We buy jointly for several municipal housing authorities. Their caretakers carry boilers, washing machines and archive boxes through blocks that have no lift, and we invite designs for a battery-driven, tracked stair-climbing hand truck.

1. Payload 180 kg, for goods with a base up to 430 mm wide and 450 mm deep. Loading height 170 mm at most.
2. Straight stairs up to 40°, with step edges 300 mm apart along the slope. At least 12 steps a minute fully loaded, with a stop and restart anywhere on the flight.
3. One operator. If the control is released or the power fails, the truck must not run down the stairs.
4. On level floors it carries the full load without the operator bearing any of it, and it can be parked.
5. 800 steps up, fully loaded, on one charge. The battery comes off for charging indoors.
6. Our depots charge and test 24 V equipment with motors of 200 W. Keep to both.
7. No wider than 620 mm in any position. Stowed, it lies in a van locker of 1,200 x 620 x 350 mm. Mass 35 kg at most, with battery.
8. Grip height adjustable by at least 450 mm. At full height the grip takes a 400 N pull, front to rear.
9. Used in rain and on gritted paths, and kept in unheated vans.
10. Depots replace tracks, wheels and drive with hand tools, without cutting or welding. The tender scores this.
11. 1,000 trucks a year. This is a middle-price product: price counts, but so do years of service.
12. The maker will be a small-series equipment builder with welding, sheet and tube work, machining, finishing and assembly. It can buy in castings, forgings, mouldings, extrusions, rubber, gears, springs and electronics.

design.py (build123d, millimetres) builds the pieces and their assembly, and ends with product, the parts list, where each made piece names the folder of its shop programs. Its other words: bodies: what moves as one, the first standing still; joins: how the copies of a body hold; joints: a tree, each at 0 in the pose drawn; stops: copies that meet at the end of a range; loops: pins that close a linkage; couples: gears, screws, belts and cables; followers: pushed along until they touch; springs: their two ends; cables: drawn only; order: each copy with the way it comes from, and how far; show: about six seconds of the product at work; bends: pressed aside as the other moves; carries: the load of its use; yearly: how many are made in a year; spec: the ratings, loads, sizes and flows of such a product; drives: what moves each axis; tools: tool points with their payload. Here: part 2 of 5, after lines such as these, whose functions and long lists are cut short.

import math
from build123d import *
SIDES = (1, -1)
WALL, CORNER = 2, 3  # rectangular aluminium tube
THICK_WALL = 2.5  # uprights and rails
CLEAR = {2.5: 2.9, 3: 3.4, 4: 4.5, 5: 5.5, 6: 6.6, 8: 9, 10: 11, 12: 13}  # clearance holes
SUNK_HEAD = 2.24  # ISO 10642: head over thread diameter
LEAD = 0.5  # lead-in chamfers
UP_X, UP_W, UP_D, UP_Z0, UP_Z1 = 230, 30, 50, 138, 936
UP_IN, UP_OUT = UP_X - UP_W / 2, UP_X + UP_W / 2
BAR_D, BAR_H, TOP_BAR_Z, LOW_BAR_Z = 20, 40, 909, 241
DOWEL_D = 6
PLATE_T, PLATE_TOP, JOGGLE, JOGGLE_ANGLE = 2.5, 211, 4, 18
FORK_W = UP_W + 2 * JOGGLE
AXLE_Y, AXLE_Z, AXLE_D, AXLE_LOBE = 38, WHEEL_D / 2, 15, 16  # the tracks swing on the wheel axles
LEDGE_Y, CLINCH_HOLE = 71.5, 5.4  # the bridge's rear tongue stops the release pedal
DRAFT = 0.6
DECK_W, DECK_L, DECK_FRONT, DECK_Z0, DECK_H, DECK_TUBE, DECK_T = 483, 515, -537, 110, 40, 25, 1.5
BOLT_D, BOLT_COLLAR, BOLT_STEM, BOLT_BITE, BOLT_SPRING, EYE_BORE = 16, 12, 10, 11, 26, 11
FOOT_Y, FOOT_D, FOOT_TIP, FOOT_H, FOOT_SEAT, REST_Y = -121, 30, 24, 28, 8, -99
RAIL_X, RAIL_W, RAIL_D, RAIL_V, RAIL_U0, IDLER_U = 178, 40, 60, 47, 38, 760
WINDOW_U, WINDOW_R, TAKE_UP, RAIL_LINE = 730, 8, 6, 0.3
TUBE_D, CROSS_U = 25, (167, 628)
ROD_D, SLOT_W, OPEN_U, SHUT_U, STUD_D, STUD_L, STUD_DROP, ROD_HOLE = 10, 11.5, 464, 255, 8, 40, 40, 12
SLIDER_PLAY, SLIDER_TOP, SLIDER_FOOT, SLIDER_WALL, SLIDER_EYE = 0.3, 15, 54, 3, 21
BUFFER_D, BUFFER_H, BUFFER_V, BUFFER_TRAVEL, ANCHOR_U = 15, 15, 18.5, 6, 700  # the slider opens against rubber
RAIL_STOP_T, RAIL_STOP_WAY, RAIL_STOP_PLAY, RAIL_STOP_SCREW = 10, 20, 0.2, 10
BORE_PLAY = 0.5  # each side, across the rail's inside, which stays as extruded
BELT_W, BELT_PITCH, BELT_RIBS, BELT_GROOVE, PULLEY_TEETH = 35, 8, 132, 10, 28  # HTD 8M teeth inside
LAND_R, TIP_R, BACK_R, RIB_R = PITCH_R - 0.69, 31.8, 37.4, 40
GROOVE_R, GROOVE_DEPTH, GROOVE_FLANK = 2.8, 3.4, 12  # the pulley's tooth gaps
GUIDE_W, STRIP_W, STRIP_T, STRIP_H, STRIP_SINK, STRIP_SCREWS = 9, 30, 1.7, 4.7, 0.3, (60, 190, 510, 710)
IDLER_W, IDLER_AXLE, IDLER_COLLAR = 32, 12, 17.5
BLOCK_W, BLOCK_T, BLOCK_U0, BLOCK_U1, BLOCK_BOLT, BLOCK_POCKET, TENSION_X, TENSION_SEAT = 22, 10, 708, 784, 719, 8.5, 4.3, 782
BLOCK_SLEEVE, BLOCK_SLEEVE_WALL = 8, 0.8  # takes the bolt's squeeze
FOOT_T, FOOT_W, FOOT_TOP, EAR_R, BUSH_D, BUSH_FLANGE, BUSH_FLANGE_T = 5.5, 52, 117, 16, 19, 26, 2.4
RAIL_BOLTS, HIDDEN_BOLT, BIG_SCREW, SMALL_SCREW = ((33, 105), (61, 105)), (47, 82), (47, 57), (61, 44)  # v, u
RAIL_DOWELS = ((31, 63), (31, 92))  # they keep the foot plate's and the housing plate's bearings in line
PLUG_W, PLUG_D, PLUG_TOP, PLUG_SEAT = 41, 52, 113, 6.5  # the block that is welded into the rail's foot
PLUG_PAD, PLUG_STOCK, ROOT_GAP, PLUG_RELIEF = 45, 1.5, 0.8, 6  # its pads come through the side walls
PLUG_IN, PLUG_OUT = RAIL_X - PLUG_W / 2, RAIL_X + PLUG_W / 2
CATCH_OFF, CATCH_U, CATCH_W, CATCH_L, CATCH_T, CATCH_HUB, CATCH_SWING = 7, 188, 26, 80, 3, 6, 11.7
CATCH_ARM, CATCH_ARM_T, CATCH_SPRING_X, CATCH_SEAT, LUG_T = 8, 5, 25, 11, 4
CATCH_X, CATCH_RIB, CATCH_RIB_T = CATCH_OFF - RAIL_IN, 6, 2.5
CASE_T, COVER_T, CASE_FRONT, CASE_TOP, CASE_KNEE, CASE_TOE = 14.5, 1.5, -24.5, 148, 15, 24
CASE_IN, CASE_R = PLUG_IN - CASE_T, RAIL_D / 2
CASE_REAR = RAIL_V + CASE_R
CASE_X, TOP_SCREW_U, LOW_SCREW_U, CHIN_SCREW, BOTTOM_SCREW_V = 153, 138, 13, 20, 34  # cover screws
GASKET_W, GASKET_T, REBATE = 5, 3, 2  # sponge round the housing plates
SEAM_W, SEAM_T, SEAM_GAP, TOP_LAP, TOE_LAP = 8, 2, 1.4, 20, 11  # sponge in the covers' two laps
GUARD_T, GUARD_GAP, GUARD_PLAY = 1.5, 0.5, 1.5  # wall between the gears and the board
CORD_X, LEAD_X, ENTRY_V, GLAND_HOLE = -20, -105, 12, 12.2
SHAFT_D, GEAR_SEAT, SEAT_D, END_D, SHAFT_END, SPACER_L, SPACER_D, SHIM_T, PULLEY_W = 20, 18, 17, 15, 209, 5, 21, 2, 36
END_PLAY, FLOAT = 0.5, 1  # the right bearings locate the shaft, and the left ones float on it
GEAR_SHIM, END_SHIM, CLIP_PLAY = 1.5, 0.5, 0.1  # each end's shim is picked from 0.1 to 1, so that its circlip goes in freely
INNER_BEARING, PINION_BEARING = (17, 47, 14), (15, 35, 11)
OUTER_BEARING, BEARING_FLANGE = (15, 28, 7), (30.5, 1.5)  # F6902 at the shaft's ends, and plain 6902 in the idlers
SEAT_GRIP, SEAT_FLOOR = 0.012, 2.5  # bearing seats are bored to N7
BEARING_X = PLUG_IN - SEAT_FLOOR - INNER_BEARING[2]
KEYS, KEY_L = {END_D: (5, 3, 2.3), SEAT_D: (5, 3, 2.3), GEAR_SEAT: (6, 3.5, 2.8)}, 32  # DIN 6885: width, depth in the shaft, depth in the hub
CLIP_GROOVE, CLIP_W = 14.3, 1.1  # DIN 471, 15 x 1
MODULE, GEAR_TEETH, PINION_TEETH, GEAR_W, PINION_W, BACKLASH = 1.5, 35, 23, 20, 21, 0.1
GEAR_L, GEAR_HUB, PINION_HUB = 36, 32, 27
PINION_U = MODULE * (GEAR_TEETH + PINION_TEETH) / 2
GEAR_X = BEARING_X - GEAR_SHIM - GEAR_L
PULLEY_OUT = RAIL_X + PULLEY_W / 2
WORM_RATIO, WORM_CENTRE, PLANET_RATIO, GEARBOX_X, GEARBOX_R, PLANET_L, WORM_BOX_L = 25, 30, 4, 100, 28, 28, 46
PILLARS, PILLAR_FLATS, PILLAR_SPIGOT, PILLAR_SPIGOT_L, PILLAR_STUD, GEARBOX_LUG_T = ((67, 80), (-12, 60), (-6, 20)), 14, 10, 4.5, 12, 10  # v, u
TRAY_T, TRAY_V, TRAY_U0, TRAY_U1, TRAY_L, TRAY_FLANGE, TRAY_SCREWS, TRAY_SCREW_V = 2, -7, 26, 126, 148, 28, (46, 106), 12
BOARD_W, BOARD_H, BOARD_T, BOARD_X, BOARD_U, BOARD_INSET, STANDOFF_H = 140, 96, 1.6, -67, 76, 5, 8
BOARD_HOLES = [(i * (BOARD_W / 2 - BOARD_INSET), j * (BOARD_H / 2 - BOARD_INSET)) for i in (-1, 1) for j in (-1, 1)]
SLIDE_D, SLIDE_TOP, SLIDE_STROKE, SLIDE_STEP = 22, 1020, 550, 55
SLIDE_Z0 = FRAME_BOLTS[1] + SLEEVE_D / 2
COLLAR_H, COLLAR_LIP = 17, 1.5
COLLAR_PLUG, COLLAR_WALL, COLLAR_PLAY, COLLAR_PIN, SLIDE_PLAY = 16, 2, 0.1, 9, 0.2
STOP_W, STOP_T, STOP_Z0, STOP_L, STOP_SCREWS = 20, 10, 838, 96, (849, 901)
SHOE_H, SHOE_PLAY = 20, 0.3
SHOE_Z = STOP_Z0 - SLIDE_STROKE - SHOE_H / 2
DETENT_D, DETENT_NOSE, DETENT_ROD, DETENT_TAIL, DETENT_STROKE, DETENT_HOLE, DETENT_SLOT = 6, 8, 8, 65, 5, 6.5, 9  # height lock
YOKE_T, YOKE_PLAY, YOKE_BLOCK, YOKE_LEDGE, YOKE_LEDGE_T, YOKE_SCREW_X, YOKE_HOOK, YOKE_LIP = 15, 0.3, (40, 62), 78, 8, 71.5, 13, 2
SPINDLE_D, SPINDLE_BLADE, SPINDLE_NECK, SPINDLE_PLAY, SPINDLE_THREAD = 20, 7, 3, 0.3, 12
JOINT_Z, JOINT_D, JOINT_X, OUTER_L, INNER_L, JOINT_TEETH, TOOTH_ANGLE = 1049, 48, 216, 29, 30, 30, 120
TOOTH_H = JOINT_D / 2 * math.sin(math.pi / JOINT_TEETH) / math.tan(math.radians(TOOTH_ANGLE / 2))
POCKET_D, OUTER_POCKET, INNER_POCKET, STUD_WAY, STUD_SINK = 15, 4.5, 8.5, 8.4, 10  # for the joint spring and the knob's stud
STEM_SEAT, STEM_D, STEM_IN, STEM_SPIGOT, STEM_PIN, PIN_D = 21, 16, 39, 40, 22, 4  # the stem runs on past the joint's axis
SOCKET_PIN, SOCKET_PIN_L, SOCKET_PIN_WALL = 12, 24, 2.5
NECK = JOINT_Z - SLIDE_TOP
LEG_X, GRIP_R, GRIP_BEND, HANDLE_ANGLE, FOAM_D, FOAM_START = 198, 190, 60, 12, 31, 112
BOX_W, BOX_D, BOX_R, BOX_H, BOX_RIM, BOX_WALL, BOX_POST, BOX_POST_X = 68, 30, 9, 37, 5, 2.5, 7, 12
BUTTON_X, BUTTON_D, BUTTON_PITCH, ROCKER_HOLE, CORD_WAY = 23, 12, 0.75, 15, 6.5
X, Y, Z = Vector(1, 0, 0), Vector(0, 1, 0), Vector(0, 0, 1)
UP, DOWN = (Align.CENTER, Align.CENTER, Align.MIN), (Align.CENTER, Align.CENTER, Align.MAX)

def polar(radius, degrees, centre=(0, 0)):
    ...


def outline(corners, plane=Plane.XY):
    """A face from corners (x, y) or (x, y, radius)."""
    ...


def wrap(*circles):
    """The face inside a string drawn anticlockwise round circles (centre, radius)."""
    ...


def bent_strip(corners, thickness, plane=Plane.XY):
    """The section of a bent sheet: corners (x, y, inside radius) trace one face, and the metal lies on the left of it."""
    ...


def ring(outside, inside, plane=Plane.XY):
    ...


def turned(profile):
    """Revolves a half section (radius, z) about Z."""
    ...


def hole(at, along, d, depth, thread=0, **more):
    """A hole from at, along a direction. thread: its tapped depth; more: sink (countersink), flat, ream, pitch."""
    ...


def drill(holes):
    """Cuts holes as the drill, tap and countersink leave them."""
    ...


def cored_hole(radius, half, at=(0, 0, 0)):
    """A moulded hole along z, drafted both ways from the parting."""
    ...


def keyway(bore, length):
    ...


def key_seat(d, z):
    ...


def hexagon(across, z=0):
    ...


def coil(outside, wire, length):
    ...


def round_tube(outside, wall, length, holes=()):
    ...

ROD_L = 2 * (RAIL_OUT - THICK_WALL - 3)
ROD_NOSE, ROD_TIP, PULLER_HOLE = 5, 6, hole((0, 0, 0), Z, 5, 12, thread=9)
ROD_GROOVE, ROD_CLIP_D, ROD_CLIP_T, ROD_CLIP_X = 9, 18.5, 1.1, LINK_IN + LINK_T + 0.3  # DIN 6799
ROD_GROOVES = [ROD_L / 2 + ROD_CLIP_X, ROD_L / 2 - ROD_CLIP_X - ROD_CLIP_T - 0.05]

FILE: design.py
def make_slider_rod():
    """It slides through blocks and links with its tapered nose first, and a clip outside each link keeps it in. The other end, z = 0, is tapped for a puller."""
    r = ROD_D / 2
    with BuildPart() as rod:
        turned([(0, 0), (r - 1, 0), (r, 1), (r, ROD_L - ROD_NOSE), (ROD_TIP / 2, ROD_L), (0, ROD_L)])
        for z in ROD_GROOVES:
            extrude(ring(ROD_D + 1, ROD_GROOVE, Plane.XY.offset(z)), amount=ROD_CLIP_T + 0.05, mode=Mode.SUBTRACT)
        drill([PULLER_HOLE])
    return rod.part


INSERT_W = RAIL_W - 2 * (THICK_WALL + BORE_PLAY)  # of the plug's tongues, the rail stop and the idler's sleeve
RAIL_STOP_D = RAIL_D - 2 * (THICK_WALL + RAIL_STOP_PLAY)
RAIL_STOP_HOLES = [hole((0, s * BUFFER_V, 0), Z, 4, RAIL_STOP_T + 3, thread=RAIL_STOP_T + 3) for s in SIDES]
RAIL_STOP_HOLES += [hole((x * RAIL_STOP_SCREW, s * RAIL_STOP_D / 2, RAIL_STOP_T / 2), Y * -s, 4, 12, thread=9) for s in SIDES for x in SIDES]


def make_rail_stop():
    """Carries two buffers inside the rail; the opening spring runs through it."""
    with BuildPart() as stop:
        with BuildSketch():
            RectangleRounded(INSERT_W, RAIL_STOP_D, 2)
            Circle(RAIL_STOP_WAY / 2, mode=Mode.SUBTRACT)
        extrude(amount=RAIL_STOP_T)
        drill(RAIL_STOP_HOLES)
    return stop.part


SLIDER_HALF = RAIL_W / 2 - THICK_WALL - SLIDER_PLAY
SLIDER_HOLES = [hole((0, y, SLIDER_HALF), -Z, d, 2 * SLIDER_HALF + 2, ream=True, sink=round(d) + 1) for y, d in ((0, ROD_D + 0.1), (-STUD_DROP, STUD_D - 0.08))]
SLIDER_HOLES += [hole((0, 0, -SLIDER_HALF), Z, ROD_D, 1, sink=ROD_D + 1)]


def slider_blank():
    """As moulded: a rim and two bosses on a middle web, a rib that takes the rod's load to the rim, and an eye for the opening spring."""
    half = RAIL_D / 2 - THICK_WALL - SLIDER_PLAY
    with BuildPart() as block:
        extrude(outline([(-half, -SLIDER_FOOT, 4), (half, -SLIDER_FOOT, 4), (half, SLIDER_TOP, 4), (-half, SLIDER_TOP, 4)]), amount=SLIDER_HALF, both=True, taper=DRAFT)
        w, top, foot = half - SLIDER_WALL, SLIDER_TOP - SLIDER_WALL, SLIDER_WALL - SLIDER_FOOT
        for s in SIDES:
            plane = Plane.XY.offset(s * SLIDER_WALL / 2)
            extrude(outline([(-w, foot, 1.5), (w, foot, 1.5), (w, top, 1.5), (-w, top, 1.5)], plane), amount=s * SLIDER_HALF, taper=-DRAFT, mode=Mode.SUBTRACT)
        with BuildSketch():
            Rectangle(2 * half - SLIDER_WALL, SLIDER_WALL)
        extrude(amount=SLIDER_HALF, both=True, taper=DRAFT)
        for y, d in ((0, ROD_D), (-STUD_DROP, STUD_D)):
            with Locations(*[Plane((0, y, 0), z_dir=Z * way) for way in SIDES]):
                Cone(d / 2 + 2.3, d / 2 + 2.1, SLIDER_HALF, align=UP)
            cored_hole(d / 2 - 0.6, SLIDER_HALF, (0, y, 0))
        extrude(outline([(-5, top + 1), (5, top + 1), (5, SLIDER_EYE + 5, 4.9), (-5, SLIDER_EYE + 5, 4.9)]), amount=SLIDER_WALL / 2, both=True)
        with Locations((0, SLIDER_EYE)):
            Hole(2)
    return block.part


def make_slider_block():
    with BuildPart() as block:
        add(slider_blank())
        drill(SLIDER_HOLES)
    return block.part


def plug_holes():
    """The same pattern serves both rails."""
    holes = [hole((v - RAIL_V, u, PLUG_W), -Z, CLEAR[6], PLUG_W + 1) for v, u in (*RAIL_BOLTS, HIDDEN_BOLT)]
    holes += [hole((HIDDEN_BOLT[0] - RAIL_V, HIDDEN_BOLT[1], PLUG_W), -Z, 11, PLUG_SEAT, flat=True), hole((BIG_SCREW[0] - RAIL_V, BIG_SCREW[1], PLUG_W), -Z, 8, 22, thread=17)]
    holes += [hole((s * (SMALL_SCREW[0] - RAIL_V), SMALL_SCREW[1], PLUG_W), -Z, 5, 16, thread=12) for s in SIDES]
    return holes + [hole((s * (v - RAIL_V), u, PLUG_W), -Z, DOWEL_D, PLUG_W + 1, ream=True, sink=DOWEL_D + 2 * LEAD) for s in SIDES for v, u in RAIL_DOWELS]


def plug_section(stock=0):
    """Two tongues that guide it into the rail, and two pads; x lies across the rail."""
    tongue, pad = INSERT_W / 2, PLUG_W / 2 + stock
    quarter = [(pad, PLUG_PAD / 2), (tongue, PLUG_PAD / 2), (tongue, PLUG_D / 2, 1)]
    half = quarter + [(-x, *rest) for x, *rest in quarter[::-1]]
    return outline(half + [(-x, -y, *rest) for x, y, *rest in half])


def make_rail_plug():
    """Both plugs are milled and drilled on the welded track frame, so that the shaft's four bearings stand in line."""
    with BuildPart() as plug:
        extrude(Plane((0, RAIL_U0, PLUG_W / 2), x_dir=Z, z_dir=Y) * plug_section(), amount=PLUG_TOP - RAIL_U0, dir=Y)
        drill(plug_holes())
    return plug.part


STRIP_HOLES = [hole((0, STRIP_H, u), -Y, CLEAR[2.5], STRIP_H + 1, sink=2.5 * SUNK_HEAD + 2 * STRIP_SINK) for u in STRIP_SCREWS]
STRIP_SECTION = [(-STRIP_W / 2, 0), (STRIP_W / 2, 0), (STRIP_W / 2, STRIP_T), (GUIDE_W / 2, STRIP_T), (GUIDE_W / 2, STRIP_H), (-GUIDE_W / 2, STRIP_H), (-GUIDE_W / 2, STRIP_T), (-STRIP_W / 2, STRIP_T)]


def make_slide_strip():
    with BuildPart() as strip:
        extrude(outline(STRIP_SECTION, Plane.XY.offset(RAIL_U0)), amount=WINDOW_U - RAIL_U0)
        drill(STRIP_HOLES)
    return strip.part


IDLER_RIDGE, IDLER_BORE, IDLER_SEAT = RAIL_D / 2 + STRIP_H, OUTER_BEARING[1] - 3, OUTER_BEARING[1] - SEAT_GRIP


def make_idler():
    """The belt's teeth run on the rim, and its groove on the ridge."""
    w, seat, deep = IDLER_W / 2, IDLER_SEAT / 2, OUTER_BEARING[2]
    half = [(IDLER_BORE / 2, w - deep), (seat, w - deep), (seat, w - LEAD), (seat + LEAD, w), (TIP_R - LEAD, w), (TIP_R, w - LEAD), (TIP_R, GUIDE_W / 2), (IDLER_RIDGE - LEAD, GUIDE_W / 2), (IDLER_RIDGE, GUIDE_W / 2 - LEAD)]
    with BuildPart() as idler:
        turned(half + [(r, -z) for r, z in half[::-1]])
    return idler.part


IDLER_SLEEVE_BORE, IDLER_JOURNAL, IDLER_SHOULDER = IDLER_AXLE + 0.1, OUTER_BEARING[0] / 2 - 0.01, IDLER_W / 2 - OUTER_BEARING[2] - 0.1
IDLER_SLEEVE_END = [(IDLER_JOURNAL - 0.3, INSERT_W / 2), (IDLER_JOURNAL, INSERT_W / 2 - 0.3), (IDLER_JOURNAL, IDLER_SHOULDER), (IDLER_COLLAR / 2, IDLER_SHOULDER)]


def make_idler_sleeve():
    """Captive between the idler's bearings; its ends keep the idler off the rail's walls."""
    half = [(IDLER_SLEEVE_BORE / 2, INSERT_W / 2 - LEAD), (IDLER_SLEEVE_BORE / 2 + LEAD, INSERT_W / 2), *IDLER_SLEEVE_END]
    with BuildPart() as sleeve:
        turned(half + [(r, -z) for r, z in half[::-1]])
    return sleeve.part


IDLER_AXLE_HALF = RAIL_W / 2 + BLOCK_POCKET - 0.2
IDLER_AXLE_HOLES = [hole((IDLER_AXLE / 2, 0, s * (RAIL_W / 2 + TENSION_X)), -X, 4, IDLER_AXLE + 3, thread=IDLER_AXLE + 3) for s in SIDES]


def make_idler_axle():
    with BuildPart() as axle:
        Cylinder(IDLER_AXLE / 2, 2 * IDLER_AXLE_HALF)
        chamfer(axle.edges().filter_by(GeomType.CIRCLE), LEAD)
        drill(IDLER_AXLE_HOLES)
    return axle.part


BLOCK_SINK = 6.5
TENSION_HOLES = [hole((0, BLOCK_U1, TENSION_X), -Y, 7.5, BLOCK_U1 - TENSION_SEAT, flat=True), hole((0, BLOCK_U1, TENSION_X), -Y, CLEAR[4], 16)]


def block_holes(outer):
    at = (0, BLOCK_BOLT, BLOCK_T)
    return [hole(at, -Z, CLEAR[6], BLOCK_T + 1), hole(at, -Z, 11, BLOCK_SINK, flat=True)] if outer else [hole(at, -Z, 6, BLOCK_T + 3, thread=BLOCK_T + 3)]


def tension_block(outer):
    """The axle's end rides in the pocket; the screw from the top draws it up."""
    with BuildPart() as block:
        with BuildSketch():
            with Locations((0, (BLOCK_U0 + BLOCK_U1) / 2)):
                SlotOverall(BLOCK_U1 - BLOCK_U0, BLOCK_W, rotation=90)
        extrude(amount=BLOCK_T)
        chamfer(block.faces().sort_by(Axis.Z)[-1].edges(), LEAD)
        with BuildSketch():
            with Locations((0, IDLER_U)):
                SlotCenterToCenter(2 * TAKE_UP, IDLER_AXLE + 0.2, rotation=90)
        extrude(amount=BLOCK_POCKET, mode=Mode.SUBTRACT)
        drill(block_holes(outer) + TENSION_HOLES)
    return block.part


def make_outer_tension_block():
    return tension_block(True)


def make_inner_tension_block():
    return tension_block(False)


def make_block_sleeve():
    return round_tube(BLOCK_SLEEVE, BLOCK_SLEEVE_WALL, RAIL_W)


FOOT_BORES = [((RAIL_V, 0), OUTER_BEARING[1] - SEAT_GRIP), ((0, 0), BUSH_D)]
FOOT_HOLES = [*((p, CLEAR[6]) for p in RAIL_BOLTS), (BIG_SCREW, CLEAR[8]), (SMALL_SCREW, CLEAR[5])]
FOOT_DOWELS = [hole((v, u, FOOT_T), -Z, DOWEL_D, FOOT_T + 1.5, ream=True) for v, u in RAIL_DOWELS]


def make_foot_plate():
    front, rear = RAIL_V - FOOT_W / 2, RAIL_V + FOOT_W / 2
    with BuildPart() as plate:
        with BuildSketch():
            add(outline([(front, 0), (rear, 0), (rear, FOOT_TOP, 8), (front, FOOT_TOP, 8)]))
            add(wrap(((0, 0), EAR_R), ((RAIL_V, 0), RAIL_D / 2)))  # the ear behind the wheel
            for centre, d in FOOT_BORES + FOOT_HOLES:
                with Locations(centre):
                    Circle(d / 2, mode=Mode.SUBTRACT)
        extrude(amount=FOOT_T)
        chamfer([edge for edge in plate.edges().filter_by(GeomType.CIRCLE) if edge.is_closed and edge.radius > AXLE_D / 2], LEAD)
        drill(FOOT_DOWELS)
    return plate.part


BUSH_R, BUSH_BORE = BUSH_D / 2 + 0.02, AXLE_D + 0.05


def make_pivot_bush():
    with BuildPart() as bush:
        turned([(BUSH_BORE / 2, 0), (BUSH_R - LEAD, 0), (BUSH_R, LEAD), (BUSH_R, FOOT_T), (BUSH_FLANGE / 2, FOOT_T), (BUSH_FLANGE / 2, FOOT_T + BUSH_FLANGE_T), (BUSH_BORE / 2 + LEAD, FOOT_T + BUSH_FLANGE_T), (BUSH_BORE / 2, FOOT_T + BUSH_FLANGE_T - LEAD)])
    return bush.part


# The catch is drawn from the front, about its pivot. The slider's stud rides down the lip and drops into the hole.
CATCH_HOLE_Y, CATCH_WEB = SHUT_U - STUD_DROP - CATCH_U, -2
CATCH_LIP, CATCH_TOP = CATCH_HOLE_Y + 9, CATCH_ARM + CATCH_ARM_T
CATCH_HOLES = [hole((CATCH_WEB + CATCH_T, CATCH_HOLE_Y, 0), -X, STUD_D + 1.5, CATCH_T + 1), hole((0, 0, CATCH_W / 2), -Z, 5.3, CATCH_W + 1)]
CATCH_TAPER = [(-10, -CATCH_W / 2 - 1), (32, -CATCH_W / 2 - 1), (CATCH_L, -7, 6), (CATCH_L, 7, 6), (32, CATCH_W / 2 + 1), (-10, CATCH_W / 2 + 1)]


def catch_blank():
    lip, top = CATCH_LIP, CATCH_TOP
    side = [(CATCH_L, CATCH_ARM), (CATCH_L, top), (CATCH_WEB + CATCH_T, top, 3), (CATCH_WEB + CATCH_T, lip - 1, 3), (CATCH_WEB + 9.5, lip + 11, 1), (CATCH_WEB + 7, lip + 12.5, 1), (CATCH_WEB, lip, 5),
            (CATCH_WEB, top, 2), (-CATCH_OFF, top - 2, 1), (-CATCH_OFF, top - 6, 1), (-CATCH_HUB, 1, 3), (-CATCH_HUB, -CATCH_HUB, 4), (CATCH_HUB, -CATCH_HUB, 4), (CATCH_HUB, CATCH_ARM, 3)]
    edge = CATCH_WEB + CATCH_T + CATCH_RIB
    rib = [(CATCH_WEB + 1, top - 1), (CATCH_L / 2 + 4, top - 1), (CATCH_L / 2 - 2, top + 2, 5), (edge, top + 2, 4), (edge, lip + 10), (CATCH_WEB + 1, lip - 1)]
    with BuildPart() as catch:
        extrude(outline(side), amount=CATCH_W / 2, both=True)
        for s in SIDES:  # a rib along each edge, up the web and out along the arm
            extrude(outline(rib, Plane.XY.offset(s * CATCH_W / 2)), amount=-s * CATCH_RIB_T)
        extrude(outline(CATCH_TAPER, Plane.XZ), amount=60, both=True, mode=Mode.INTERSECT)
        with Locations(Plane((CATCH_SPRING_X, CATCH_ARM, 0), z_dir=-Y)):  # spigot for the spring
            Cone(3.6, 2.8, 4, align=UP)
    return catch.part


def make_catch():
    with BuildPart() as catch:
        add(catch_blank())
        drill(CATCH_HOLES)
    return catch.part


def make_catch_lug():
    with BuildPart() as lug:
        extrude(outline([(-CATCH_OFF, -7), (7, -7, 6.9), (7, 7, 6.9), (-CATCH_OFF, 7)]), amount=LUG_T)
        Hole(2.65)
    return lug.part


# Drive; the housing's plates are drawn with x = v and y = u

CASE_CORNERS = [(CASE_REAR, CASE_TOP, 3), (CASE_FRONT, CASE_TOP, 3), (CASE_FRONT, CASE_KNEE, 3), (CASE_TOE, -CASE_R, 3), (CASE_REAR, -CASE_R, CASE_R)]
CHIN_WAY = Vector(CASE_TOE - CASE_FRONT, -CASE_R - CASE_KNEE).normalized()
CHIN_POINT = Vector(CASE_TOE, -CASE_R) - CHIN_WAY * CHIN_SCREW
REAR_SCREWS = [(Vector(CASE_REAR, TOP_SCREW_U), X), (Vector(CASE_REAR, LOW_SCREW_U), X), (Vector(BOTTOM_SCREW_V, -CASE_R), -Y)]  # place and outward way
FRONT_SCREWS = [(Vector(CASE_FRONT, TOP_SCREW_U), -X), (CHIN_POINT, CHIN_WAY.cross(Z))]
COVER_SCREWS = REAR_SCREWS + FRONT_SCREWS


def case_outline(inset):
    return Face(outline(CASE_CORNERS).outer_wire().offset_2d(-inset))


def case_plate_holes(side):
    """z = 0 is the inner face; the plate's thickness runs toward its side."""
    inward = Z * side
    holes = [hole((v, u, 0), inward, 6, CASE_T + 3, thread=CASE_T + 3) for v, u in (*RAIL_BOLTS, HIDDEN_BOLT)]
    if side == 1:
        return holes + [hole((v, u, 0), inward, 8, CASE_T + 3, thread=CASE_T + 3, sink=8 + 2 * LEAD) for v, u in PILLARS]
    return holes + [hole((TRAY_SCREW_V, u, 0), inward, 5, CASE_T + 3, thread=CASE_T + 3) for u in TRAY_SCREWS]


def case_dowel_holes(side):
    return [hole((v, u, 0), Z * side, DOWEL_D, CASE_T + 1.5, ream=True) for v, u in RAIL_DOWELS]


def case_edge_holes(side):
    return [hole(p + Z * (side * (CASE_X - CASE_IN)), -out, 4, 7, thread=5.8) for p, out in COVER_SCREWS]

def case_seats(side):
    """Centre, the seat's diameter and depth, and the bore through its shoulder."""
    return [((RAIL_V, 0), INNER_BEARING[1], CASE_T - SEAT_FLOOR, 40)] + [((RAIL_V, PINION_U), PINION_BEARING[1], PINION_BEARING[2], 28)] * (side == 1)


def case_plate(side):
    with BuildPart() as plate:
        extrude(outline(CASE_CORNERS), amount=side * CASE_T)
        extrude(case_outline(-1) - case_outline(REBATE), amount=GASKET_W, dir=Z * side, mode=Mode.SUBTRACT)
        for centre, seat, deep, through in case_seats(side):
            drill([hole((*centre, 0), Z * side, seat - SEAT_GRIP, deep, flat=True, sink=seat + 2 * LEAD), hole((*centre, 0), Z * side, through, CASE_T, flat=True)])
        drill(case_dowel_holes(side) + case_plate_holes(side) + case_edge_holes(side))
    return plate.part


def make_right_housing_plate():
    return case_plate(1)


def make_left_housing_plate():
    return case_plate(-1)


# The rear cover laps over the front cover's top and under its toe, which is a tongue between the housing plates.
# The slits at the tongue's ends are the housing's lowest openings, and drain it.
COVER_R, COVER_GAP, TONGUE_HALF = 2, 0.5, CASE_IN - GUARD_GAP
LAP_U, TOE_U = CASE_TOP + COVER_T + SEAM_GAP, COVER_T + SEAM_GAP - CASE_R
TOE_BEND = Vector(CASE_TOE, -CASE_R) + CHIN_WAY * ((TOE_U + CASE_R) / CHIN_WAY.Y)
TONGUE_ROOT = TOE_BEND - CHIN_WAY * (COVER_R + COVER_T)
FRONT_COVER = [(CASE_TOE + TOE_LAP, TOE_U), (TOE_BEND.X, TOE_U, COVER_R), (CASE_FRONT, CASE_KNEE, COVER_R), (CASE_FRONT, CASE_TOP, COVER_R), (CASE_REAR - COVER_GAP, CASE_TOP)]
REAR_COVER = [(CASE_REAR - TOP_LAP, LAP_U), (CASE_REAR, LAP_U, COVER_R), (CASE_REAR, -CASE_R, CASE_R), (CASE_TOE, -CASE_R)]


def cover(corners, screws):
    with BuildPart() as sheet:
        extrude(bent_strip(corners, COVER_T, Plane.YZ), amount=PLUG_IN, both=True)
        drill([hole((s * CASE_X, p.X + out.X * COVER_T, p.Y + out.Y * COVER_T), (0, -out.X, -out.Y), CLEAR[4], 3) for s in SIDES for p, out in screws])
    return sheet.part


def make_front_cover():
    with BuildPart() as sheet:
        add(cover(FRONT_COVER, FRONT_SCREWS))
        with Locations(Plane((0, TONGUE_ROOT.X, TONGUE_ROOT.Y), x_dir=X, z_dir=(0, CHIN_WAY.X, CHIN_WAY.Y))):
            with Locations(*[(s * (TONGUE_HALF + CASE_T), 0) for s in SIDES]):
                Box(2 * CASE_T, 4 * TOE_LAP, 2 * TOE_LAP, align=UP, mode=Mode.SUBTRACT)
        drill([hole((x, ENTRY_V, CASE_TOP + COVER_T), -Z, GLAND_HOLE, 3) for x in (CORD_X, LEAD_X)])
    return sheet.part


def make_rear_cover():
    return cover(REAR_COVER, REAR_SCREWS)


def make_gear_guard():
    """Clamped on the pillars by the gear motor; it keeps the gears' grease and dust from the board."""
    with BuildPart() as guard:
        with BuildSketch():
            add(case_outline(GUARD_GAP))
            with Locations((CASE_TOE + TOE_LAP + GUARD_GAP, TOE_U + GUARD_GAP)):
                Rectangle(CASE_R, CASE_R, align=Align.MAX, mode=Mode.SUBTRACT)
            for centres, d in (([(RAIL_V, 0)], SHAFT_D + GUARD_PLAY), ([(RAIL_V, PINION_U)], MODULE * (PINION_TEETH + 2) + GUARD_PLAY), (PILLARS, PILLAR_SPIGOT + 0.3)):
                with Locations(*centres):
                    Circle(d / 2, mode=Mode.SUBTRACT)
        extrude(amount=GUARD_T)
    return guard.part


END_BEARING_X = PULLEY_OUT + SHIM_T + END_PLAY
END_SHIM_X = END_BEARING_X + OUTER_BEARING[2]
CLIP_X = END_SHIM_X + END_SHIM + CLIP_PLAY
SHAFT_KEYS = [(SEAT_D, RAIL_X), (SEAT_D, -RAIL_X), (GEAR_SEAT, GEAR_X + GEAR_L / 2)]


def shaft_end(side):
    """One end's profile, from the tip to the middle. The left shoulders stand back, so that the left plate can be pushed in while the drive goes between the rails."""
    step = PULLEY_OUT - FLOAT * (side == -1)
    profile = [(END_D / 2 - LEAD, SHAFT_END), (END_D / 2, SHAFT_END - LEAD), (END_D / 2, step), (SEAT_D / 2 - LEAD, step), (SEAT_D / 2, step - LEAD)]
    if side == -1:
        return profile + [(SEAT_D / 2, BEARING_X - FLOAT), (SHAFT_D / 2, BEARING_X - FLOAT)]
    return profile + [(SEAT_D / 2, GEAR_X + GEAR_L), (GEAR_SEAT / 2, GEAR_X + GEAR_L - LEAD), (GEAR_SEAT / 2, GEAR_X), (SHAFT_D / 2, GEAR_X)]


def make_drive_shaft():
    """A circlip at each end takes a belt's side thrust."""
    with BuildPart() as shaft:
        turned([(0, SHAFT_END), *shaft_end(1), *((r, -z) for r, z in shaft_end(-1)[::-1]), (0, -SHAFT_END)])
        for s in SIDES:
            extrude(ring(END_D + 1, CLIP_GROOVE, Plane.XY.offset(s * CLIP_X)), amount=s * CLIP_W, mode=Mode.SUBTRACT)
        for d, z in SHAFT_KEYS:
            key_seat(d, z)
    return shaft.part


def make_shaft_spacer():
    with BuildPart() as spacer:
        extrude(ring(SPACER_D, SEAT_D + 0.1), amount=SPACER_L)
    return spacer.part


def pulley_gap():
    """One tooth gap, on +X, open outward."""
    bottom, flank = LAND_R - GROOVE_DEPTH + GROOVE_R, math.radians(GROOVE_FLANK)
    return wrap(((bottom, 0), GROOVE_R), ((bottom + 6, 0), GROOVE_R + 6 * math.sin(flank)))


def make_drive_pulley():
    """Two rows of HTD 8M teeth, with a plain ridge between them for the belt's groove."""
    bore = SEAT_D / 2
    with BuildPart() as pulley:
        turned([(bore + LEAD, 0), (LAND_R - LEAD, 0), (LAND_R, LEAD), (LAND_R, PULLEY_W - LEAD), (LAND_R - LEAD, PULLEY_W), (bore + LEAD, PULLEY_W), (bore, PULLEY_W - LEAD), (bore, LEAD)])
        keyway(SEAT_D, PULLEY_W)
        for z in (0, (PULLEY_W + GUIDE_W) / 2):
            gaps = [Pos(0, 0, z) * Rot(0, 0, k * 360 / PULLEY_TEETH) * pulley_gap() for k in range(PULLEY_TEETH)]
            extrude(gaps, amount=(PULLEY_W - GUIDE_W) / 2, dir=Z, mode=Mode.SUBTRACT)
    return pulley.part


def gear(teeth, width, bore, hub):
    """Involute teeth of 20 degrees, with a tooth on +X, on a hub as long as the key needs."""
    pitch = MODULE * teeth / 2
    base, tip, root = pitch * math.cos(math.radians(20)), pitch + MODULE, pitch - 1.25 * MODULE

    def half(r):
        roll = math.acos(min(base / r, 1))
        return math.degrees((math.pi * MODULE / 2 - BACKLASH) / (2 * pitch) + math.tan(math.radians(20)) - math.radians(20) - math.tan(roll) + roll)

    edges, start, step = [], max(base, root + 0.3), 360 / teeth
    for k in range(teeth):
        a = k * step
        for s in (-1, 1):
            edges.append(Edge.make_line(polar(root, a + s * (half(start) + 0.6)), polar(start, a + s * half(start))))
            edges.append(Edge.make_three_point_arc(*(polar(r, a + s * half(r)) for r in (start, pitch, tip))))
        edges.append(Edge.make_three_point_arc(*(polar(tip, a + s * half(tip)) for s in (-1, 0, 1))))
        edges.append(Edge.make_three_point_arc(polar(root, a + half(start) + 0.6), polar(root, a + step / 2), polar(root, a + step - half(start) - 0.6)))
    with BuildPart() as wheel:
        Cylinder(hub / 2, GEAR_L, align=UP)
        extrude(Pos(0, 0, GEAR_L - width) * Face(Wire.combine(edges)[0]), amount=width, dir=Z)
        drill([hole((0, 0, 0), Z, bore, GEAR_L, flat=True, sink=bore + 2 * LEAD), hole((0, 0, GEAR_L), -Z, bore, 1, flat=True, sink=bore + 2 * LEAD)])
        keyway(bore, GEAR_L)
    return wheel.part


def make_shaft_gear():
    return gear(GEAR_TEETH, GEAR_W, GEAR_SEAT, GEAR_HUB)


def make_pinion():
    return gear(PINION_TEETH, PINION_W, END_D, PINION_HUB)


PILLAR_L = CASE_IN - GEARBOX_X - GUARD_T
PILLAR_HOLE = hole((0, 0, -PILLAR_SPIGOT_L), Z, 6, 20, thread=16, sink=6.6)


def make_motor_pillar():
    """Its stud stays in the housing plate; its spigot locates the gear guard and a lug of the gear motor, which is screwed on from inside."""
    r, tip = PILLAR_SPIGOT / 2, PILLAR_L + PILLAR_STUD
    with BuildPart() as pillar:
        extrude(hexagon(PILLAR_FLATS), amount=PILLAR_L)
        turned([(0, -PILLAR_SPIGOT_L), (r - LEAD, -PILLAR_SPIGOT_L), (r, LEAD - PILLAR_SPIGOT_L), (r, 0), (0, 0)])
        turned([(0, PILLAR_L), (3.1, PILLAR_L), (3.1, PILLAR_L + 2), (4, PILLAR_L + 2), (4, tip - 0.8), (3.2, tip), (0, tip)])
        drill([PILLAR_HOLE])
    return pillar.part


STANDOFF_HOLE = 4.2
TRAY_SECTION = [(-CASE_IN, TRAY_V + TRAY_FLANGE), (-CASE_IN, TRAY_V, TRAY_T), (TRAY_L - CASE_IN, TRAY_V)]
TRAY_STANDOFFS = [(BOARD_X - x, BOARD_U + y) for x, y in BOARD_HOLES]


def make_controller_tray():
    with BuildPart() as tray:
        extrude(bent_strip(TRAY_SECTION, TRAY_T, Plane.XY.offset(TRAY_U0)), amount=TRAY_U1 - TRAY_U0)
        drill([hole((x, TRAY_V, u), Y, STANDOFF_HOLE, 3) for x, u in TRAY_STANDOFFS] + [hole((-CASE_IN, TRAY_SCREW_V, u), X, CLEAR[5], 3) for u in TRAY_SCREWS])
    return tray.part


def make_controller_board():
    with BuildPart() as board:
        with BuildSketch():
            Rectangle(BOARD_W, BOARD_H)
            with Locations(*BOARD_HOLES):
                Circle(1.6, mode=Mode.SUBTRACT)
        extrude(amount=BOARD_T)
    return board.part


# Handle

SLIDE_SLOTS = [TOP_BAR_Z - z - (DETENT_SLOT - DETENT_HOLE) / 2 for z in range(0, SLIDE_STROKE + 1, SLIDE_STEP)]  # oblong, so that the pins catch a sliding handle
SLIDE_HOLES = [hole((0, SLIDE_D / 2, z), -Y, PIN_D, SLIDE_D + 1) for z in (SHOE_Z, SLIDE_TOP - STEM_PIN)]


def make_slide_tube():
    with BuildPart() as tube:
        extrude(ring(SLIDE_D, SLIDE_D - 2 * WALL, Plane.XY.offset(SLIDE_Z0)), amount=SLIDE_TOP - SLIDE_Z0)
        with BuildSketch(Plane.YZ):
            with Locations(*[(0, z) for z in SLIDE_SLOTS]):
                SlotOverall(DETENT_SLOT, DETENT_HOLE, rotation=90)
        extrude(amount=-SLIDE_D, mode=Mode.SUBTRACT)
        drill(SLIDE_HOLES)
    return tube.part


INSIDE_W, INSIDE_D = UP_W - 2 * THICK_WALL, UP_D - 2 * THICK_WALL
STOP_Y = (INSIDE_D - STOP_T) / 2
COLLAR_HOLES = [hole((s * INSIDE_W / 2, STOP_Y, -COLLAR_PIN), X * -s, PIN_D, 5) for s in SIDES]


def collar_blank():
    """z = 0 lies on the upright's end. The cap is cored from below. Its bush bears on the upright through a ribbed tongue in front,
    and through the slide stop behind, which is pinned between two cheeks."""
    w, d, bore, roof = UP_W + 2 * COLLAR_LIP, UP_D + 2 * COLLAR_LIP, SLIDE_D / 2 + SLIDE_PLAY, COLLAR_H - COLLAR_WALL
    slope = math.tan(math.radians(DRAFT))
    side, front, pad, cheek = (size / 2 - COLLAR_PLAY + slope * roof for size in (INSIDE_W, INSIDE_D, INSIDE_D - 2 * STOP_T, STOP_W))
    walls = [(-8, 8, -front, COLLAR_WALL + 0.5 - front, COLLAR_PLUG), (-5, 5, 9, pad, COLLAR_PLUG)]  # x from, x to, y from, y to, depth in the tube
    for s in SIDES:
        walls += [(s * 3, s * 5.5, 1 - front, -9, COLLAR_PLUG), (s * cheek, s * (side - 0.1), 3, front - 1, COLLAR_PLUG), (s * 6, s * 11.5, 4, 9.5, COLLAR_PLUG)]
        walls += [(s * 3.6, s * 4.9, 1 - d / 2, 1 - front, 0), (s * 3.2, s * 4.6, 11, d / 2 - 1, 0)]  # these stand on the tube's end
    with BuildPart() as collar:
        with BuildSketch():
            RectangleRounded(w, d, 3)
        extrude(amount=COLLAR_H, taper=DRAFT)
        fillet(collar.faces().sort_by(Axis.Z)[-1].edges(), 1)
        with BuildSketch():
            RectangleRounded(UP_W - 0.6, UP_D - 0.6, 1.5)
        extrude(amount=roof, taper=DRAFT, mode=Mode.SUBTRACT)
        turned([(0, -COLLAR_PLUG), (side - slope * (roof + COLLAR_PLUG), -COLLAR_PLUG), (side, roof), (0, roof)])
        for x0, x1, y0, y1, depth in walls:
            extrude(outline([(x0, y0), (x1, y0), (x1, y1), (x0, y1)], Plane.XY.offset(roof)), amount=-roof - depth, taper=DRAFT)
        Cone(bore, bore + slope * COLLAR_H, COLLAR_H, align=UP, mode=Mode.SUBTRACT)
        Cone(bore + slope * COLLAR_PLUG, bore, COLLAR_PLUG, align=DOWN, mode=Mode.SUBTRACT)
    return collar.part


def make_guide_collar():
    with BuildPart() as collar:
        add(collar_blank())
        drill(COLLAR_HOLES)
    return collar.part


SHOE_HOLES = [hole((0, s * INSIDE_D / 2, 0), Y * -s, PIN_D, INSIDE_D / 2) for s in SIDES]


def shoe_blank():
    """A ring on the tube's foot, with two ribs to each pad that slides in the upright."""
    w, d = INSIDE_W / 2 - SHOE_PLAY, INSIDE_D / 2 - SHOE_PLAY
    with BuildPart() as shoe:
        extrude(outline([(-w, d - 2.5, 1), (w, d - 2.5, 1), (w, d, 1), (-w, d, 1)]), amount=SHOE_H / 2, both=True, taper=DRAFT)
        for x in (-7, 5):
            extrude(outline([(x, 8), (x + 2, 8), (x + 2, d - 1), (x, d - 1)]), amount=SHOE_H / 2, both=True, taper=DRAFT)
        mirror(about=Plane.XZ)
        for way in SIDES:
            with Locations(Plane(z_dir=Z * way, origin=(0, 0, 0))):
                Cone(w, w - 0.12, SHOE_H / 2, align=UP)
        for way in SIDES:
            with Locations(Plane(z_dir=Z * way, origin=(0, 0, 0))):
                Cone(SLIDE_D / 2, SLIDE_D / 2 + 0.12, SHOE_H / 2, align=UP, mode=Mode.SUBTRACT)
    return shoe.part


def make_slide_shoe():
    with BuildPart() as shoe:
        add(shoe_blank())
        drill(SHOE_HOLES)
    return shoe.part


STOP_HOLES = [hole((0, STOP_T / 2, z - STOP_Z0), -Y, 4, STOP_T + 3, thread=STOP_T + 3) for z in STOP_SCREWS]
STOP_HOLES += [hole((STOP_W / 2, 0, UP_Z1 - COLLAR_PIN - STOP_Z0), -X, PIN_D, STOP_W + 1)]


def make_slide_stop():
    with BuildPart() as stop:
        Box(STOP_W, STOP_T, STOP_L, align=UP)
        drill(STOP_HOLES)
    return stop.part


# The height lock lies in the top crossbar. Each yoke reaches past the spindle and hooks behind its blade, and one spring
# between the yokes shoots both pins. Turned either way, the blade spreads the hooks and so draws the pins.
DETENT_END = DETENT_TAIL - UP_IN
DETENT_HOLES = [hole((DETENT_ROD / 2, 0, YOKE_SCREW_X - UP_IN), -X, 4, DETENT_ROD + 3, thread=DETENT_ROD + 3)]


def make_detent_pin():
    """z = 0 is the shoulder, which bears on the upright."""
    r = DETENT_D / 2
    with BuildPart() as pin:
        turned([(0, DETENT_END), (DETENT_ROD / 2, DETENT_END), (DETENT_ROD / 2, 0), (r, 0), (r, DETENT_NOSE - LEAD), (r - LEAD, DETENT_NOSE), (0, DETENT_NOSE)])
        drill(DETENT_HOLES)
    return pin.part


DETENT_SPRING_D, DETENT_SPRING_X = 12, (YOKE_HOOK - YOKE_LIP, YOKE_BLOCK[0] + YOKE_LIP)
YOKE_TOP, YOKE_FOOT, YOKE_LEDGE_Z = BAR_H / 2 - WALL - YOKE_PLAY, YOKE_PLAY - BAR_H / 2, -DETENT_ROD / 2 - YOKE_LEDGE_T


def yoke_corners(side):
    """Seen from the front. Its foot slides on the hatch cover, and the pin is screwed on its ledge."""
    (near, far), blade, arm, seat = YOKE_BLOCK, SPINDLE_BLADE / 2, SPINDLE_D / 2 + 0.5, DETENT_SPRING_D / 2 + 0.2
    block = [(far, YOKE_TOP, 1), (far, -DETENT_ROD / 2, 1), (YOKE_LEDGE, -DETENT_ROD / 2), (YOKE_LEDGE, YOKE_LEDGE_Z), (far, YOKE_LEDGE_Z, 1), (far, YOKE_FOOT, 1)]
    if side == 1:  # over the spindle, with a step that stops the other hook
        step, back = YOKE_HOOK + 2 * DETENT_STROKE, DETENT_SPRING_X[1]
        return block + [(near, YOKE_FOOT, 1), (near, -seat), (back, -seat), (back, seat), (step, seat), (step, arm), (-blade, arm), (-blade, 0.5 - arm, 1), (-YOKE_HOOK, 0.5 - arm, 1), (-YOKE_HOOK, YOKE_TOP, 1)]
    back = DETENT_SPRING_X[0]
    hook = [(YOKE_HOOK, YOKE_FOOT, 1), (YOKE_HOOK, -seat), (back, -seat), (back, seat), (YOKE_HOOK, seat), (YOKE_HOOK, arm - 0.5), (blade, arm - 0.5, 1), (blade, -arm), (-near, -arm, 3), (-near, YOKE_TOP, 1)]
    return [(-x, *rest) for x, *rest in block] + hook


def yoke_holes(side):
    return [hole((side * YOKE_SCREW_X, YOKE_LEDGE_Z, YOKE_T / 2), Y, CLEAR[4], YOKE_LEDGE_T + 1)]


def yoke(side):
    with BuildPart() as plate:
        extrude(outline(yoke_corners(side)), amount=YOKE_T)
        drill(yoke_holes(side))
    return plate.part


def make_right_yoke():
    return yoke(1)


def make_left_yoke():
    return yoke(-1)


SPINDLE_FRONT, SPINDLE_SEAT, BLADE_ROOT = -BAR_D / 2 - SPINDLE_PLAY, BAR_D / 2 + SPINDLE_NECK, BAR_D / 2 - WALL
SPINDLE_HOLE = hole((0, 0, SPINDLE_FRONT), Z, 4, 8, thread=6.5)


def make_lock_spindle():
    """The blade's end keeps it from going further in, and the washer in front from coming out."""
    top, journal = SPINDLE_SEAT + SPINDLE_THREAD, SPINDLE_BLADE / 2
    with BuildPart() as spindle:
        turned([(0, SPINDLE_FRONT), (journal - LEAD, SPINDLE_FRONT), (journal, SPINDLE_FRONT + LEAD), (journal, -BLADE_ROOT), (SPINDLE_D / 2, -BLADE_ROOT), (SPINDLE_D / 2, SPINDLE_SEAT),
                (3.1, SPINDLE_SEAT), (3.1, SPINDLE_SEAT + 2.5), (4, SPINDLE_SEAT + 2.5), (4, top - 0.8), (3.2, top), (0, top)])
        with Locations(*[(s * (journal + SPINDLE_D / 2), 0, BLADE_ROOT) for s in SIDES]):
            Box(SPINDLE_D, SPINDLE_D, BAR_D, align=DOWN, mode=Mode.SUBTRACT)
        drill([SPINDLE_HOLE])
    return spindle.part


def socket_holes(length, z):
    """The spot face and the socket for the stem, and the hole for the pin that clocks and holds it."""
    return [hole((JOINT_D / 2, 0, z), -X, SLIDE_D, JOINT_D / 2 - STEM_SEAT, flat=True), hole((STEM_SEAT, 0, z), -X, STEM_D, STEM_IN, flat=True, sink=STEM_D + 2 * LEAD),
            hole((-SOCKET_PIN, 0, TOOTH_H / 2), -Z, PIN_D, TOOTH_H / 2 + length - SOCKET_PIN_WALL)]


def tooth_root(radius):
    return -TOOTH_H / JOINT_D * radius - 0.02


def joint_half(length, stem, pocket, phase):
    """Face teeth about z = 0, with the body below and the stem's socket on +X."""
    r, flank = JOINT_D / 2, math.tan(math.radians(TOOTH_ANGLE / 2))
    with BuildPart() as half:
        turned([(0, -length), (r - 1, -length), (r, 1 - length), (r, TOOTH_H / 2), (POCKET_D / 2, TOOTH_H / 2), (POCKET_D / 2, -pocket), (0, -pocket)])
        start, run = POCKET_D / 2 - 2, Vector(r, 0, tooth_root(r) - tooth_root(0))
        vee = outline([(0, tooth_root(start)), (2 * flank, tooth_root(start) + 2), (-2 * flank, tooth_root(start) + 2)], Plane.YZ.offset(start))
        add([Rot(0, 0, phase + k * 360 / JOINT_TEETH) * Solid.extrude(vee, run) for k in range(JOINT_TEETH)], mode=Mode.SUBTRACT)
        drill([*socket_holes(length, -stem), hole((0, 0, -length), Z, STUD_WAY, length, sink=STUD_SINK)])
    return half.part


def make_outer_joint_half():
    return joint_half(OUTER_L, UP_X - JOINT_X, OUTER_POCKET, 0)


def make_inner_joint_half():
    return joint_half(INNER_L, JOINT_X - LEG_X, INNER_POCKET, 180 / JOINT_TEETH)


STEM_R, SPIGOT_R, STEM_TOP = STEM_D / 2 - 0.02, SLIDE_D / 2 - WALL - 0.05, STEM_SEAT - STEM_IN + 0.5


def stem_holes(tapped):
    """The knob's stud passes through the handle's stem and screws into the slide's."""
    stud = hole((STEM_R, 0, 0), -X, 8, STEM_D + 3, thread=STEM_D + 3) if tapped else hole((STEM_R, 0, 0), -X, CLEAR[8], STEM_D + 1)
    return [stud, hole((STEM_R, 0, -SOCKET_PIN), -X, PIN_D, STEM_D + 1), hole((0, SPIGOT_R, NECK + STEM_PIN), -Y, PIN_D, SLIDE_D)]


def joint_stem(tapped):
    """z is measured from the joint's axis."""
    end = NECK + STEM_SPIGOT
    with BuildPart() as stem:
        turned([(0, STEM_TOP), (STEM_R - LEAD, STEM_TOP), (STEM_R, STEM_TOP + LEAD), (STEM_R, STEM_SEAT), (SLIDE_D / 2 - 0.1, STEM_SEAT), (SLIDE_D / 2 - 0.1, NECK), (SPIGOT_R, NECK), (SPIGOT_R, end - 1), (SPIGOT_R - 1, end), (0, end)])
        drill(stem_holes(tapped))
    return stem.part


def make_joint_stem():
    return joint_stem(True)


def make_handle_stem():
    return joint_stem(False)


HANDLE_HOLES = [hole((s * LEG_X, SLIDE_D / 2, -NECK - STEM_PIN), -Y, PIN_D, SLIDE_D + 1) for s in SIDES]
HANDLE_HOLES += [hole((x, 0, SLIDE_D / 2 - GRIP_R), -Z, d, SLIDE_D + 1) for x, d in ((-BOX_POST_X, CLEAR[4]), (0, CORD_WAY), (BOX_POST_X, CLEAR[4]))]


def u_bend(outside, inside, start):
    with BuildPart() as tube:
        with BuildLine(Plane.XZ) as path:
            FilletPolyline((LEG_X, -start), (LEG_X, -GRIP_R), (-LEG_X, -GRIP_R), (-LEG_X, -start), radius=GRIP_BEND)
        sweep(ring(outside, inside, Plane((LEG_X, 0, -start))), path.wire())
    return tube.part


def make_handle():
    with BuildPart() as handle:
        add(u_bend(SLIDE_D, SLIDE_D - 2 * WALL, NECK))
        drill(HANDLE_HOLES)
    return handle.part


BOX_HOLES = [hole((s * BUTTON_X, 0, BOX_H), -Z, BUTTON_D, 6, thread=6, pitch=BUTTON_PITCH) for s in SIDES] + [hole((0, 0, BOX_H), -Z, ROCKER_HOLE, 5, flat=True)]
BOX_POST_HOLES = [hole((s * BOX_POST_X, 0, BOX_RIM), Z, 4, 20, thread=17) for s in SIDES]


def make_switch_box():
    """z is measured outward from the grip's axis."""
    with BuildPart() as box:
        with BuildSketch(Plane.XY.offset(BOX_RIM)):
            RectangleRounded(BOX_W, BOX_D, BOX_R)
        extrude(amount=BOX_H - BOX_RIM)
        chamfer(box.faces().sort_by(Axis.Z)[-1].edges(), 1)
        with BuildSketch(Plane.XY.offset(BOX_RIM)):
            RectangleRounded(BOX_W - 2 * BOX_WALL, BOX_D - 2 * BOX_WALL, BOX_R - BOX_WALL)
            with Locations((-BOX_POST_X, 0), (BOX_POST_X, 0)):
                Circle(BOX_POST / 2, mode=Mode.SUBTRACT)
        extrude(amount=BOX_H - BOX_RIM - BOX_WALL, mode=Mode.SUBTRACT)
        Cylinder(SLIDE_D / 2, BOX_W + 2, rotation=(0, 90, 0), mode=Mode.SUBTRACT)
        drill(BOX_HOLES + BOX_POST_HOLES)
    return box.part


# Springs: outside diameter, wire, fitted length, free length, active coils
CATCH_SPRING_U = CROSS_U[0] - math.sqrt((TUBE_D / 2 - WALL) ** 2 - 5**2)
OPENING_SPRING_U, OPENING_SPRING_TOP = OPEN_U + SLIDER_EYE, ANCHOR_U - DOWEL_D / 2
SPRINGS = {
    "lock": (15, 0.9, BOLT_SPRING, 41, 5),
    "detent": (DETENT_SPRING_D, 1.1, DETENT_SPRING_X[1] - DETENT_SPRING_X[0], 48, 9),
    "joint": (14, 1.8, OUTER_POCKET + INNER_POCKET, 20.5, 3),
    "catch": (10, 1.1, round(CATCH_U + CATCH_ARM - CATCH_SPRING_U, 2), 44, 12),
    "opening": (14.3, 1.1, OPENING_SPRING_TOP - OPENING_SPRING_U, 101, 70),
}


def make_lock_spring():
    return coil(*SPRINGS["lock"][:3])


def make_detent_spring():
    return coil(*SPRINGS["detent"][:3])


def make_joint_spring():
    return coil(*SPRINGS["joint"][:3])


def make_catch_spring():
    return coil(*SPRINGS["catch"][:3])


def make_opening_spring():
    return coil(*SPRINGS["opening"][:3])


# Bought parts

KEY_SIZE = {2.5: 1.5, 3: 2, 4: 2.5, 5: 3, 6: 4, 8: 5, 10: 6}
BUTTON_HEAD = {2.5: 4.7, 3: 5.7, 4: 7.6, 5: 9.5, 6: 10.5, 8: 14, 10: 17.5}
CAP_HEAD = {4: (7, 3), 5: (8.5, 4), 6: (10, 5)}
LOW_HEAD, LOW_HEAD_H = {5: (9, 3), 8: (13, 4)}, 1.5
LOCK_NUT = {5: (8, 4.7, 6.2), 8: (13, 6.8, 9.2), 12: (18, 10.8, 14.4)}


def shank(d, length):
    return [(0, -length), (d / 2 - 0.1 * d, -length), (d / 2, 0.1 * d - length)]


def button_screw(d, length):
    r, h = BUTTON_HEAD[d] / 2, 0.55 * d
    with BuildPart() as screw:
        turned([*shank(d, length), (d / 2, 0), (r, 0), (r, 0.38 * h, 0.35 * h), (0.5 * r, h, 0.3 * h), (0, h)])
        extrude(hexagon(KEY_SIZE[d], h), amount=-0.6 * h, mode=Mode.SUBTRACT)
    return screw.part


def cap_screw(d, length):
    r, key = CAP_HEAD[d][0] / 2, CAP_HEAD[d][1]
    with BuildPart() as screw:
        turned([*shank(d, length), (d / 2, 0), (r, 0), (r, 0.9 * d), (0.9 * r, d), (0, d)])
        extrude(hexagon(key, d), amount=-0.55 * d, mode=Mode.SUBTRACT)
    return screw.part


def low_head_screw(d, length):
    r, key = LOW_HEAD[d][0] / 2, LOW_HEAD[d][1]
    with BuildPart() as screw:
        turned([*shank(d, length), (d / 2, 0), (r, 0), (r, LOW_HEAD_H, 0.6), (0, LOW_HEAD_H)])
        extrude(hexagon(key, LOW_HEAD_H), amount=-0.4 * d, mode=Mode.SUBTRACT)
    return screw.part


def sunk_screw(d, length):
    r = SUNK_HEAD * d / 2
    with BuildPart() as screw:
        turned([*shank(d, length), (d / 2, d / 2 - r), (r, 0), (0, 0)])
        extrude(hexagon(KEY_SIZE[d]), amount=-0.4 * d, mode=Mode.SUBTRACT)
    return screw.part


def lock_nut(d):
    across, flats, height = LOCK_NUT[d]
    with BuildPart() as nut:
        extrude(hexagon(across), amount=flats)
        turned([(0, flats), (0.47 * across, flats), (0.47 * across, height, 0.9), (0, height)])
        Hole(d / 2)
    return nut.part


def make_frame_nut():
    with BuildPart() as nut:
        add(lock_nut(8))
        turned([(4, 0), (8.5, 0), (8.5, 1.2), (6, 2.4), (4, 2.4)])
    return nut.part


def make_clinch_nut():
    with BuildPart() as nut:
        turned([(2, -0.9), (CLINCH_HOLE / 2, -0.9), (CLINCH_HOLE / 2, 0), (3.95, 0), (3.95, 2), (2, 2)])
    return nut.part


def make_dome_nut():
    with BuildPart() as nut:
        extrude(hexagon(13), amount=6.4)
        turned([(0, 6.4), (6.15, 6.4), (6.15, 16, 6), (0, 16)])
        Cylinder(4, 9.6, align=UP, mode=Mode.SUBTRACT)
    return nut.part


def washer(bore, outside, thickness):
    with BuildPart() as disc:
        extrude(ring(outside, bore), amount=thickness)
    return disc.part


def solid_rivet(d, grip):
    r, h = 0.875 * d, 0.6 * d
    with BuildPart() as rivet:
        turned([(0, -grip - h), (r, -grip - h, 0.95 * h), (r, -grip), (d / 2, -grip), (d / 2, 0), (r, 0), (r, h, 0.95 * h), (0, h)])
    return rivet.part


RELEASE_GROOVE, RELEASE_CLIP_D, RELEASE_CLIP_T, RELEASE_GRIP = 4, 9, 0.7, FORK_W + 2 * PLATE_T + 1  # DIN 6799; the grip has room for the coats on bridge and plates


def make_release_pin():
    tip = -RELEASE_GRIP - 2
    with BuildPart() as pin:
        turned([(0, tip), (2, tip), (2.5, tip + LEAD), (2.5, 0), (4.3, 0), (4.3, 2.5, 2.3), (0, 2.5)])
        extrude(ring(6, RELEASE_GROOVE, Plane.XY.offset(-RELEASE_GRIP)), amount=-RELEASE_CLIP_T - 0.05, mode=Mode.SUBTRACT)
    return pin.part


RIVET_GRIP, RIVET_CROWN, MANDREL_R = DECK_T + WALL, 1.7, 1.225

def make_deck_rivet():
    with BuildPart() as rivet:
        with BuildSketch(Plane.XZ):
            with BuildLine():
                Polyline((4.2, 0.59), (4.2, 0), (2, 0), (2, -RIVET_GRIP))
                Spline((2, -RIVET_GRIP), (2.9, -RIVET_GRIP - 1.6), (2.16, -RIVET_GRIP - 4), tangents=((1, 0), (-0.2, -1)))
                Polyline((2.16, -RIVET_GRIP - 4), (MANDREL_R, -RIVET_GRIP - 4), (MANDREL_R, RIVET_CROWN))
                ThreePointArc((MANDREL_R, RIVET_CROWN), (2.69, 1.39), (4.2, 0.59))
            make_face()
        revolve(axis=Axis.Z)
    return rivet.part


def make_rivet_mandrel():
    tail = -RIVET_GRIP - 4
    with BuildPart() as mandrel:
        turned([(0, tail - 1.6), (1.84, tail - 1.6, 1), (1.84, tail), (MANDREL_R, tail), (MANDREL_R, 0.5), (0, 0.5)])
    return mandrel.part


def dowel(d, length):
    with BuildPart() as pin:
        Cylinder(d / 2, length, align=UP)
        chamfer(pin.edges().filter_by(GeomType.CIRCLE), LEAD)
    return pin.part


def spring_pin(length):
    with BuildPart() as pin:
        Cylinder(PIN_D / 2, length)
        chamfer(pin.edges().filter_by(GeomType.CIRCLE), 0.4)
        Hole(PIN_D / 2 - 0.8)
        with Locations((0, -PIN_D / 2, 0)):
            Box(0.5, PIN_D, length, mode=Mode.SUBTRACT)
    return pin.part


def parallel_key(d):
    """For a shaft of diameter d."""
    with BuildPart() as key:
        with BuildSketch():
            SlotOverall(KEY_L, KEYS[d][0])
        extrude(amount=KEYS[d][0])
        chamfer(key.edges().filter_by(Axis.Z, reverse=True), 0.3)
    return key.part


def make_circlip():
    inner = CLIP_GROOVE / 2
    with BuildPart() as clip:
        with BuildSketch():
            with Locations((0, 0.4)):
                Circle(inner + 1.8)
            with Locations((-3.3, -inner - 0.8), (3.3, -inner - 0.8)):
                Circle(1.9)
                Circle(0.8, mode=Mode.SUBTRACT)
            Circle(inner, mode=Mode.SUBTRACT)
            Rectangle(3.2, 3 * inner, align=(Align.CENTER, Align.MAX), mode=Mode.SUBTRACT)
        extrude(amount=1)
    return clip.part


def e_clip(groove, outside, thickness):
    with BuildPart() as clip:
        with BuildSketch():
            Circle(outside / 2)
            Circle(groove / 2, mode=Mode.SUBTRACT)
            Rectangle(outside, 0.85 * groove, align=(Align.MIN, Align.CENTER), mode=Mode.SUBTRACT)
        extrude(amount=thickness)
    return clip.part


def inner_ring(size):
    return washer(size[0], size[0] + 0.32 * (size[1] - size[0]), size[2])


def outer_ring(size):
    """With its seals, which stand back from the faces."""
    bore, seal, outside, width = (size[0] + 0.32 * (size[1] - size[0])) / 2 + 0.05, size[1] / 2 - 1.8, size[1] / 2, size[2]
    with BuildPart() as race:
        turned([(bore, 0.3), (seal, 0.3), (seal, 0), (outside, 0), (outside, width), (seal, width), (seal, width - 0.3), (bore, width - 0.3)])
    return race.part


def make_end_outer_ring():
    d, thickness = BEARING_FLANGE
    with BuildPart() as race:
        add(outer_ring(OUTER_BEARING))
        extrude(ring(d, OUTER_BEARING[1] - 1, Plane.XY.offset(OUTER_BEARING[2])), amount=-thickness)
    return race.part


def make_housing_gasket():
    """At its free thickness; the covers squeeze it by a third."""
    with BuildPart() as gasket:
        extrude(case_outline(REBATE - GASKET_T) - case_outline(REBATE), amount=GASKET_W, dir=Z)
    return gasket.part


def seam_strip(half):
    """At its free thickness; the lap squeezes it by 30%."""
    with BuildPart() as strip:
        Box(2 * half, SEAM_W, SEAM_T, align=UP)
    return strip.part


def make_standoff():
    return washer(3, STANDOFF_HOLE, STANDOFF_H)


def make_cable_gland():
    with BuildPart() as gland:
        turned([(0, -8), (6, -8), (6, 5.5), (8.35, 5.5), (8.35, 18, 3), (6, 22), (0, 22)])
        extrude(hexagon(15), amount=3.5)
        Hole(3.4)
    return gland.part


def make_gland_nut():
    with BuildPart() as nut:
        extrude(hexagon(18), amount=6)
        Hole(6)
    return nut.part


def make_rubber_foot():
    with BuildPart() as foot:
        turned([(3.2, 0), (3.2, -FOOT_SEAT), (6.5, -FOOT_SEAT), (6.5, -FOOT_H), (FOOT_TIP / 2, -FOOT_H, 2), (FOOT_D / 2, 0)])
    return foot.part
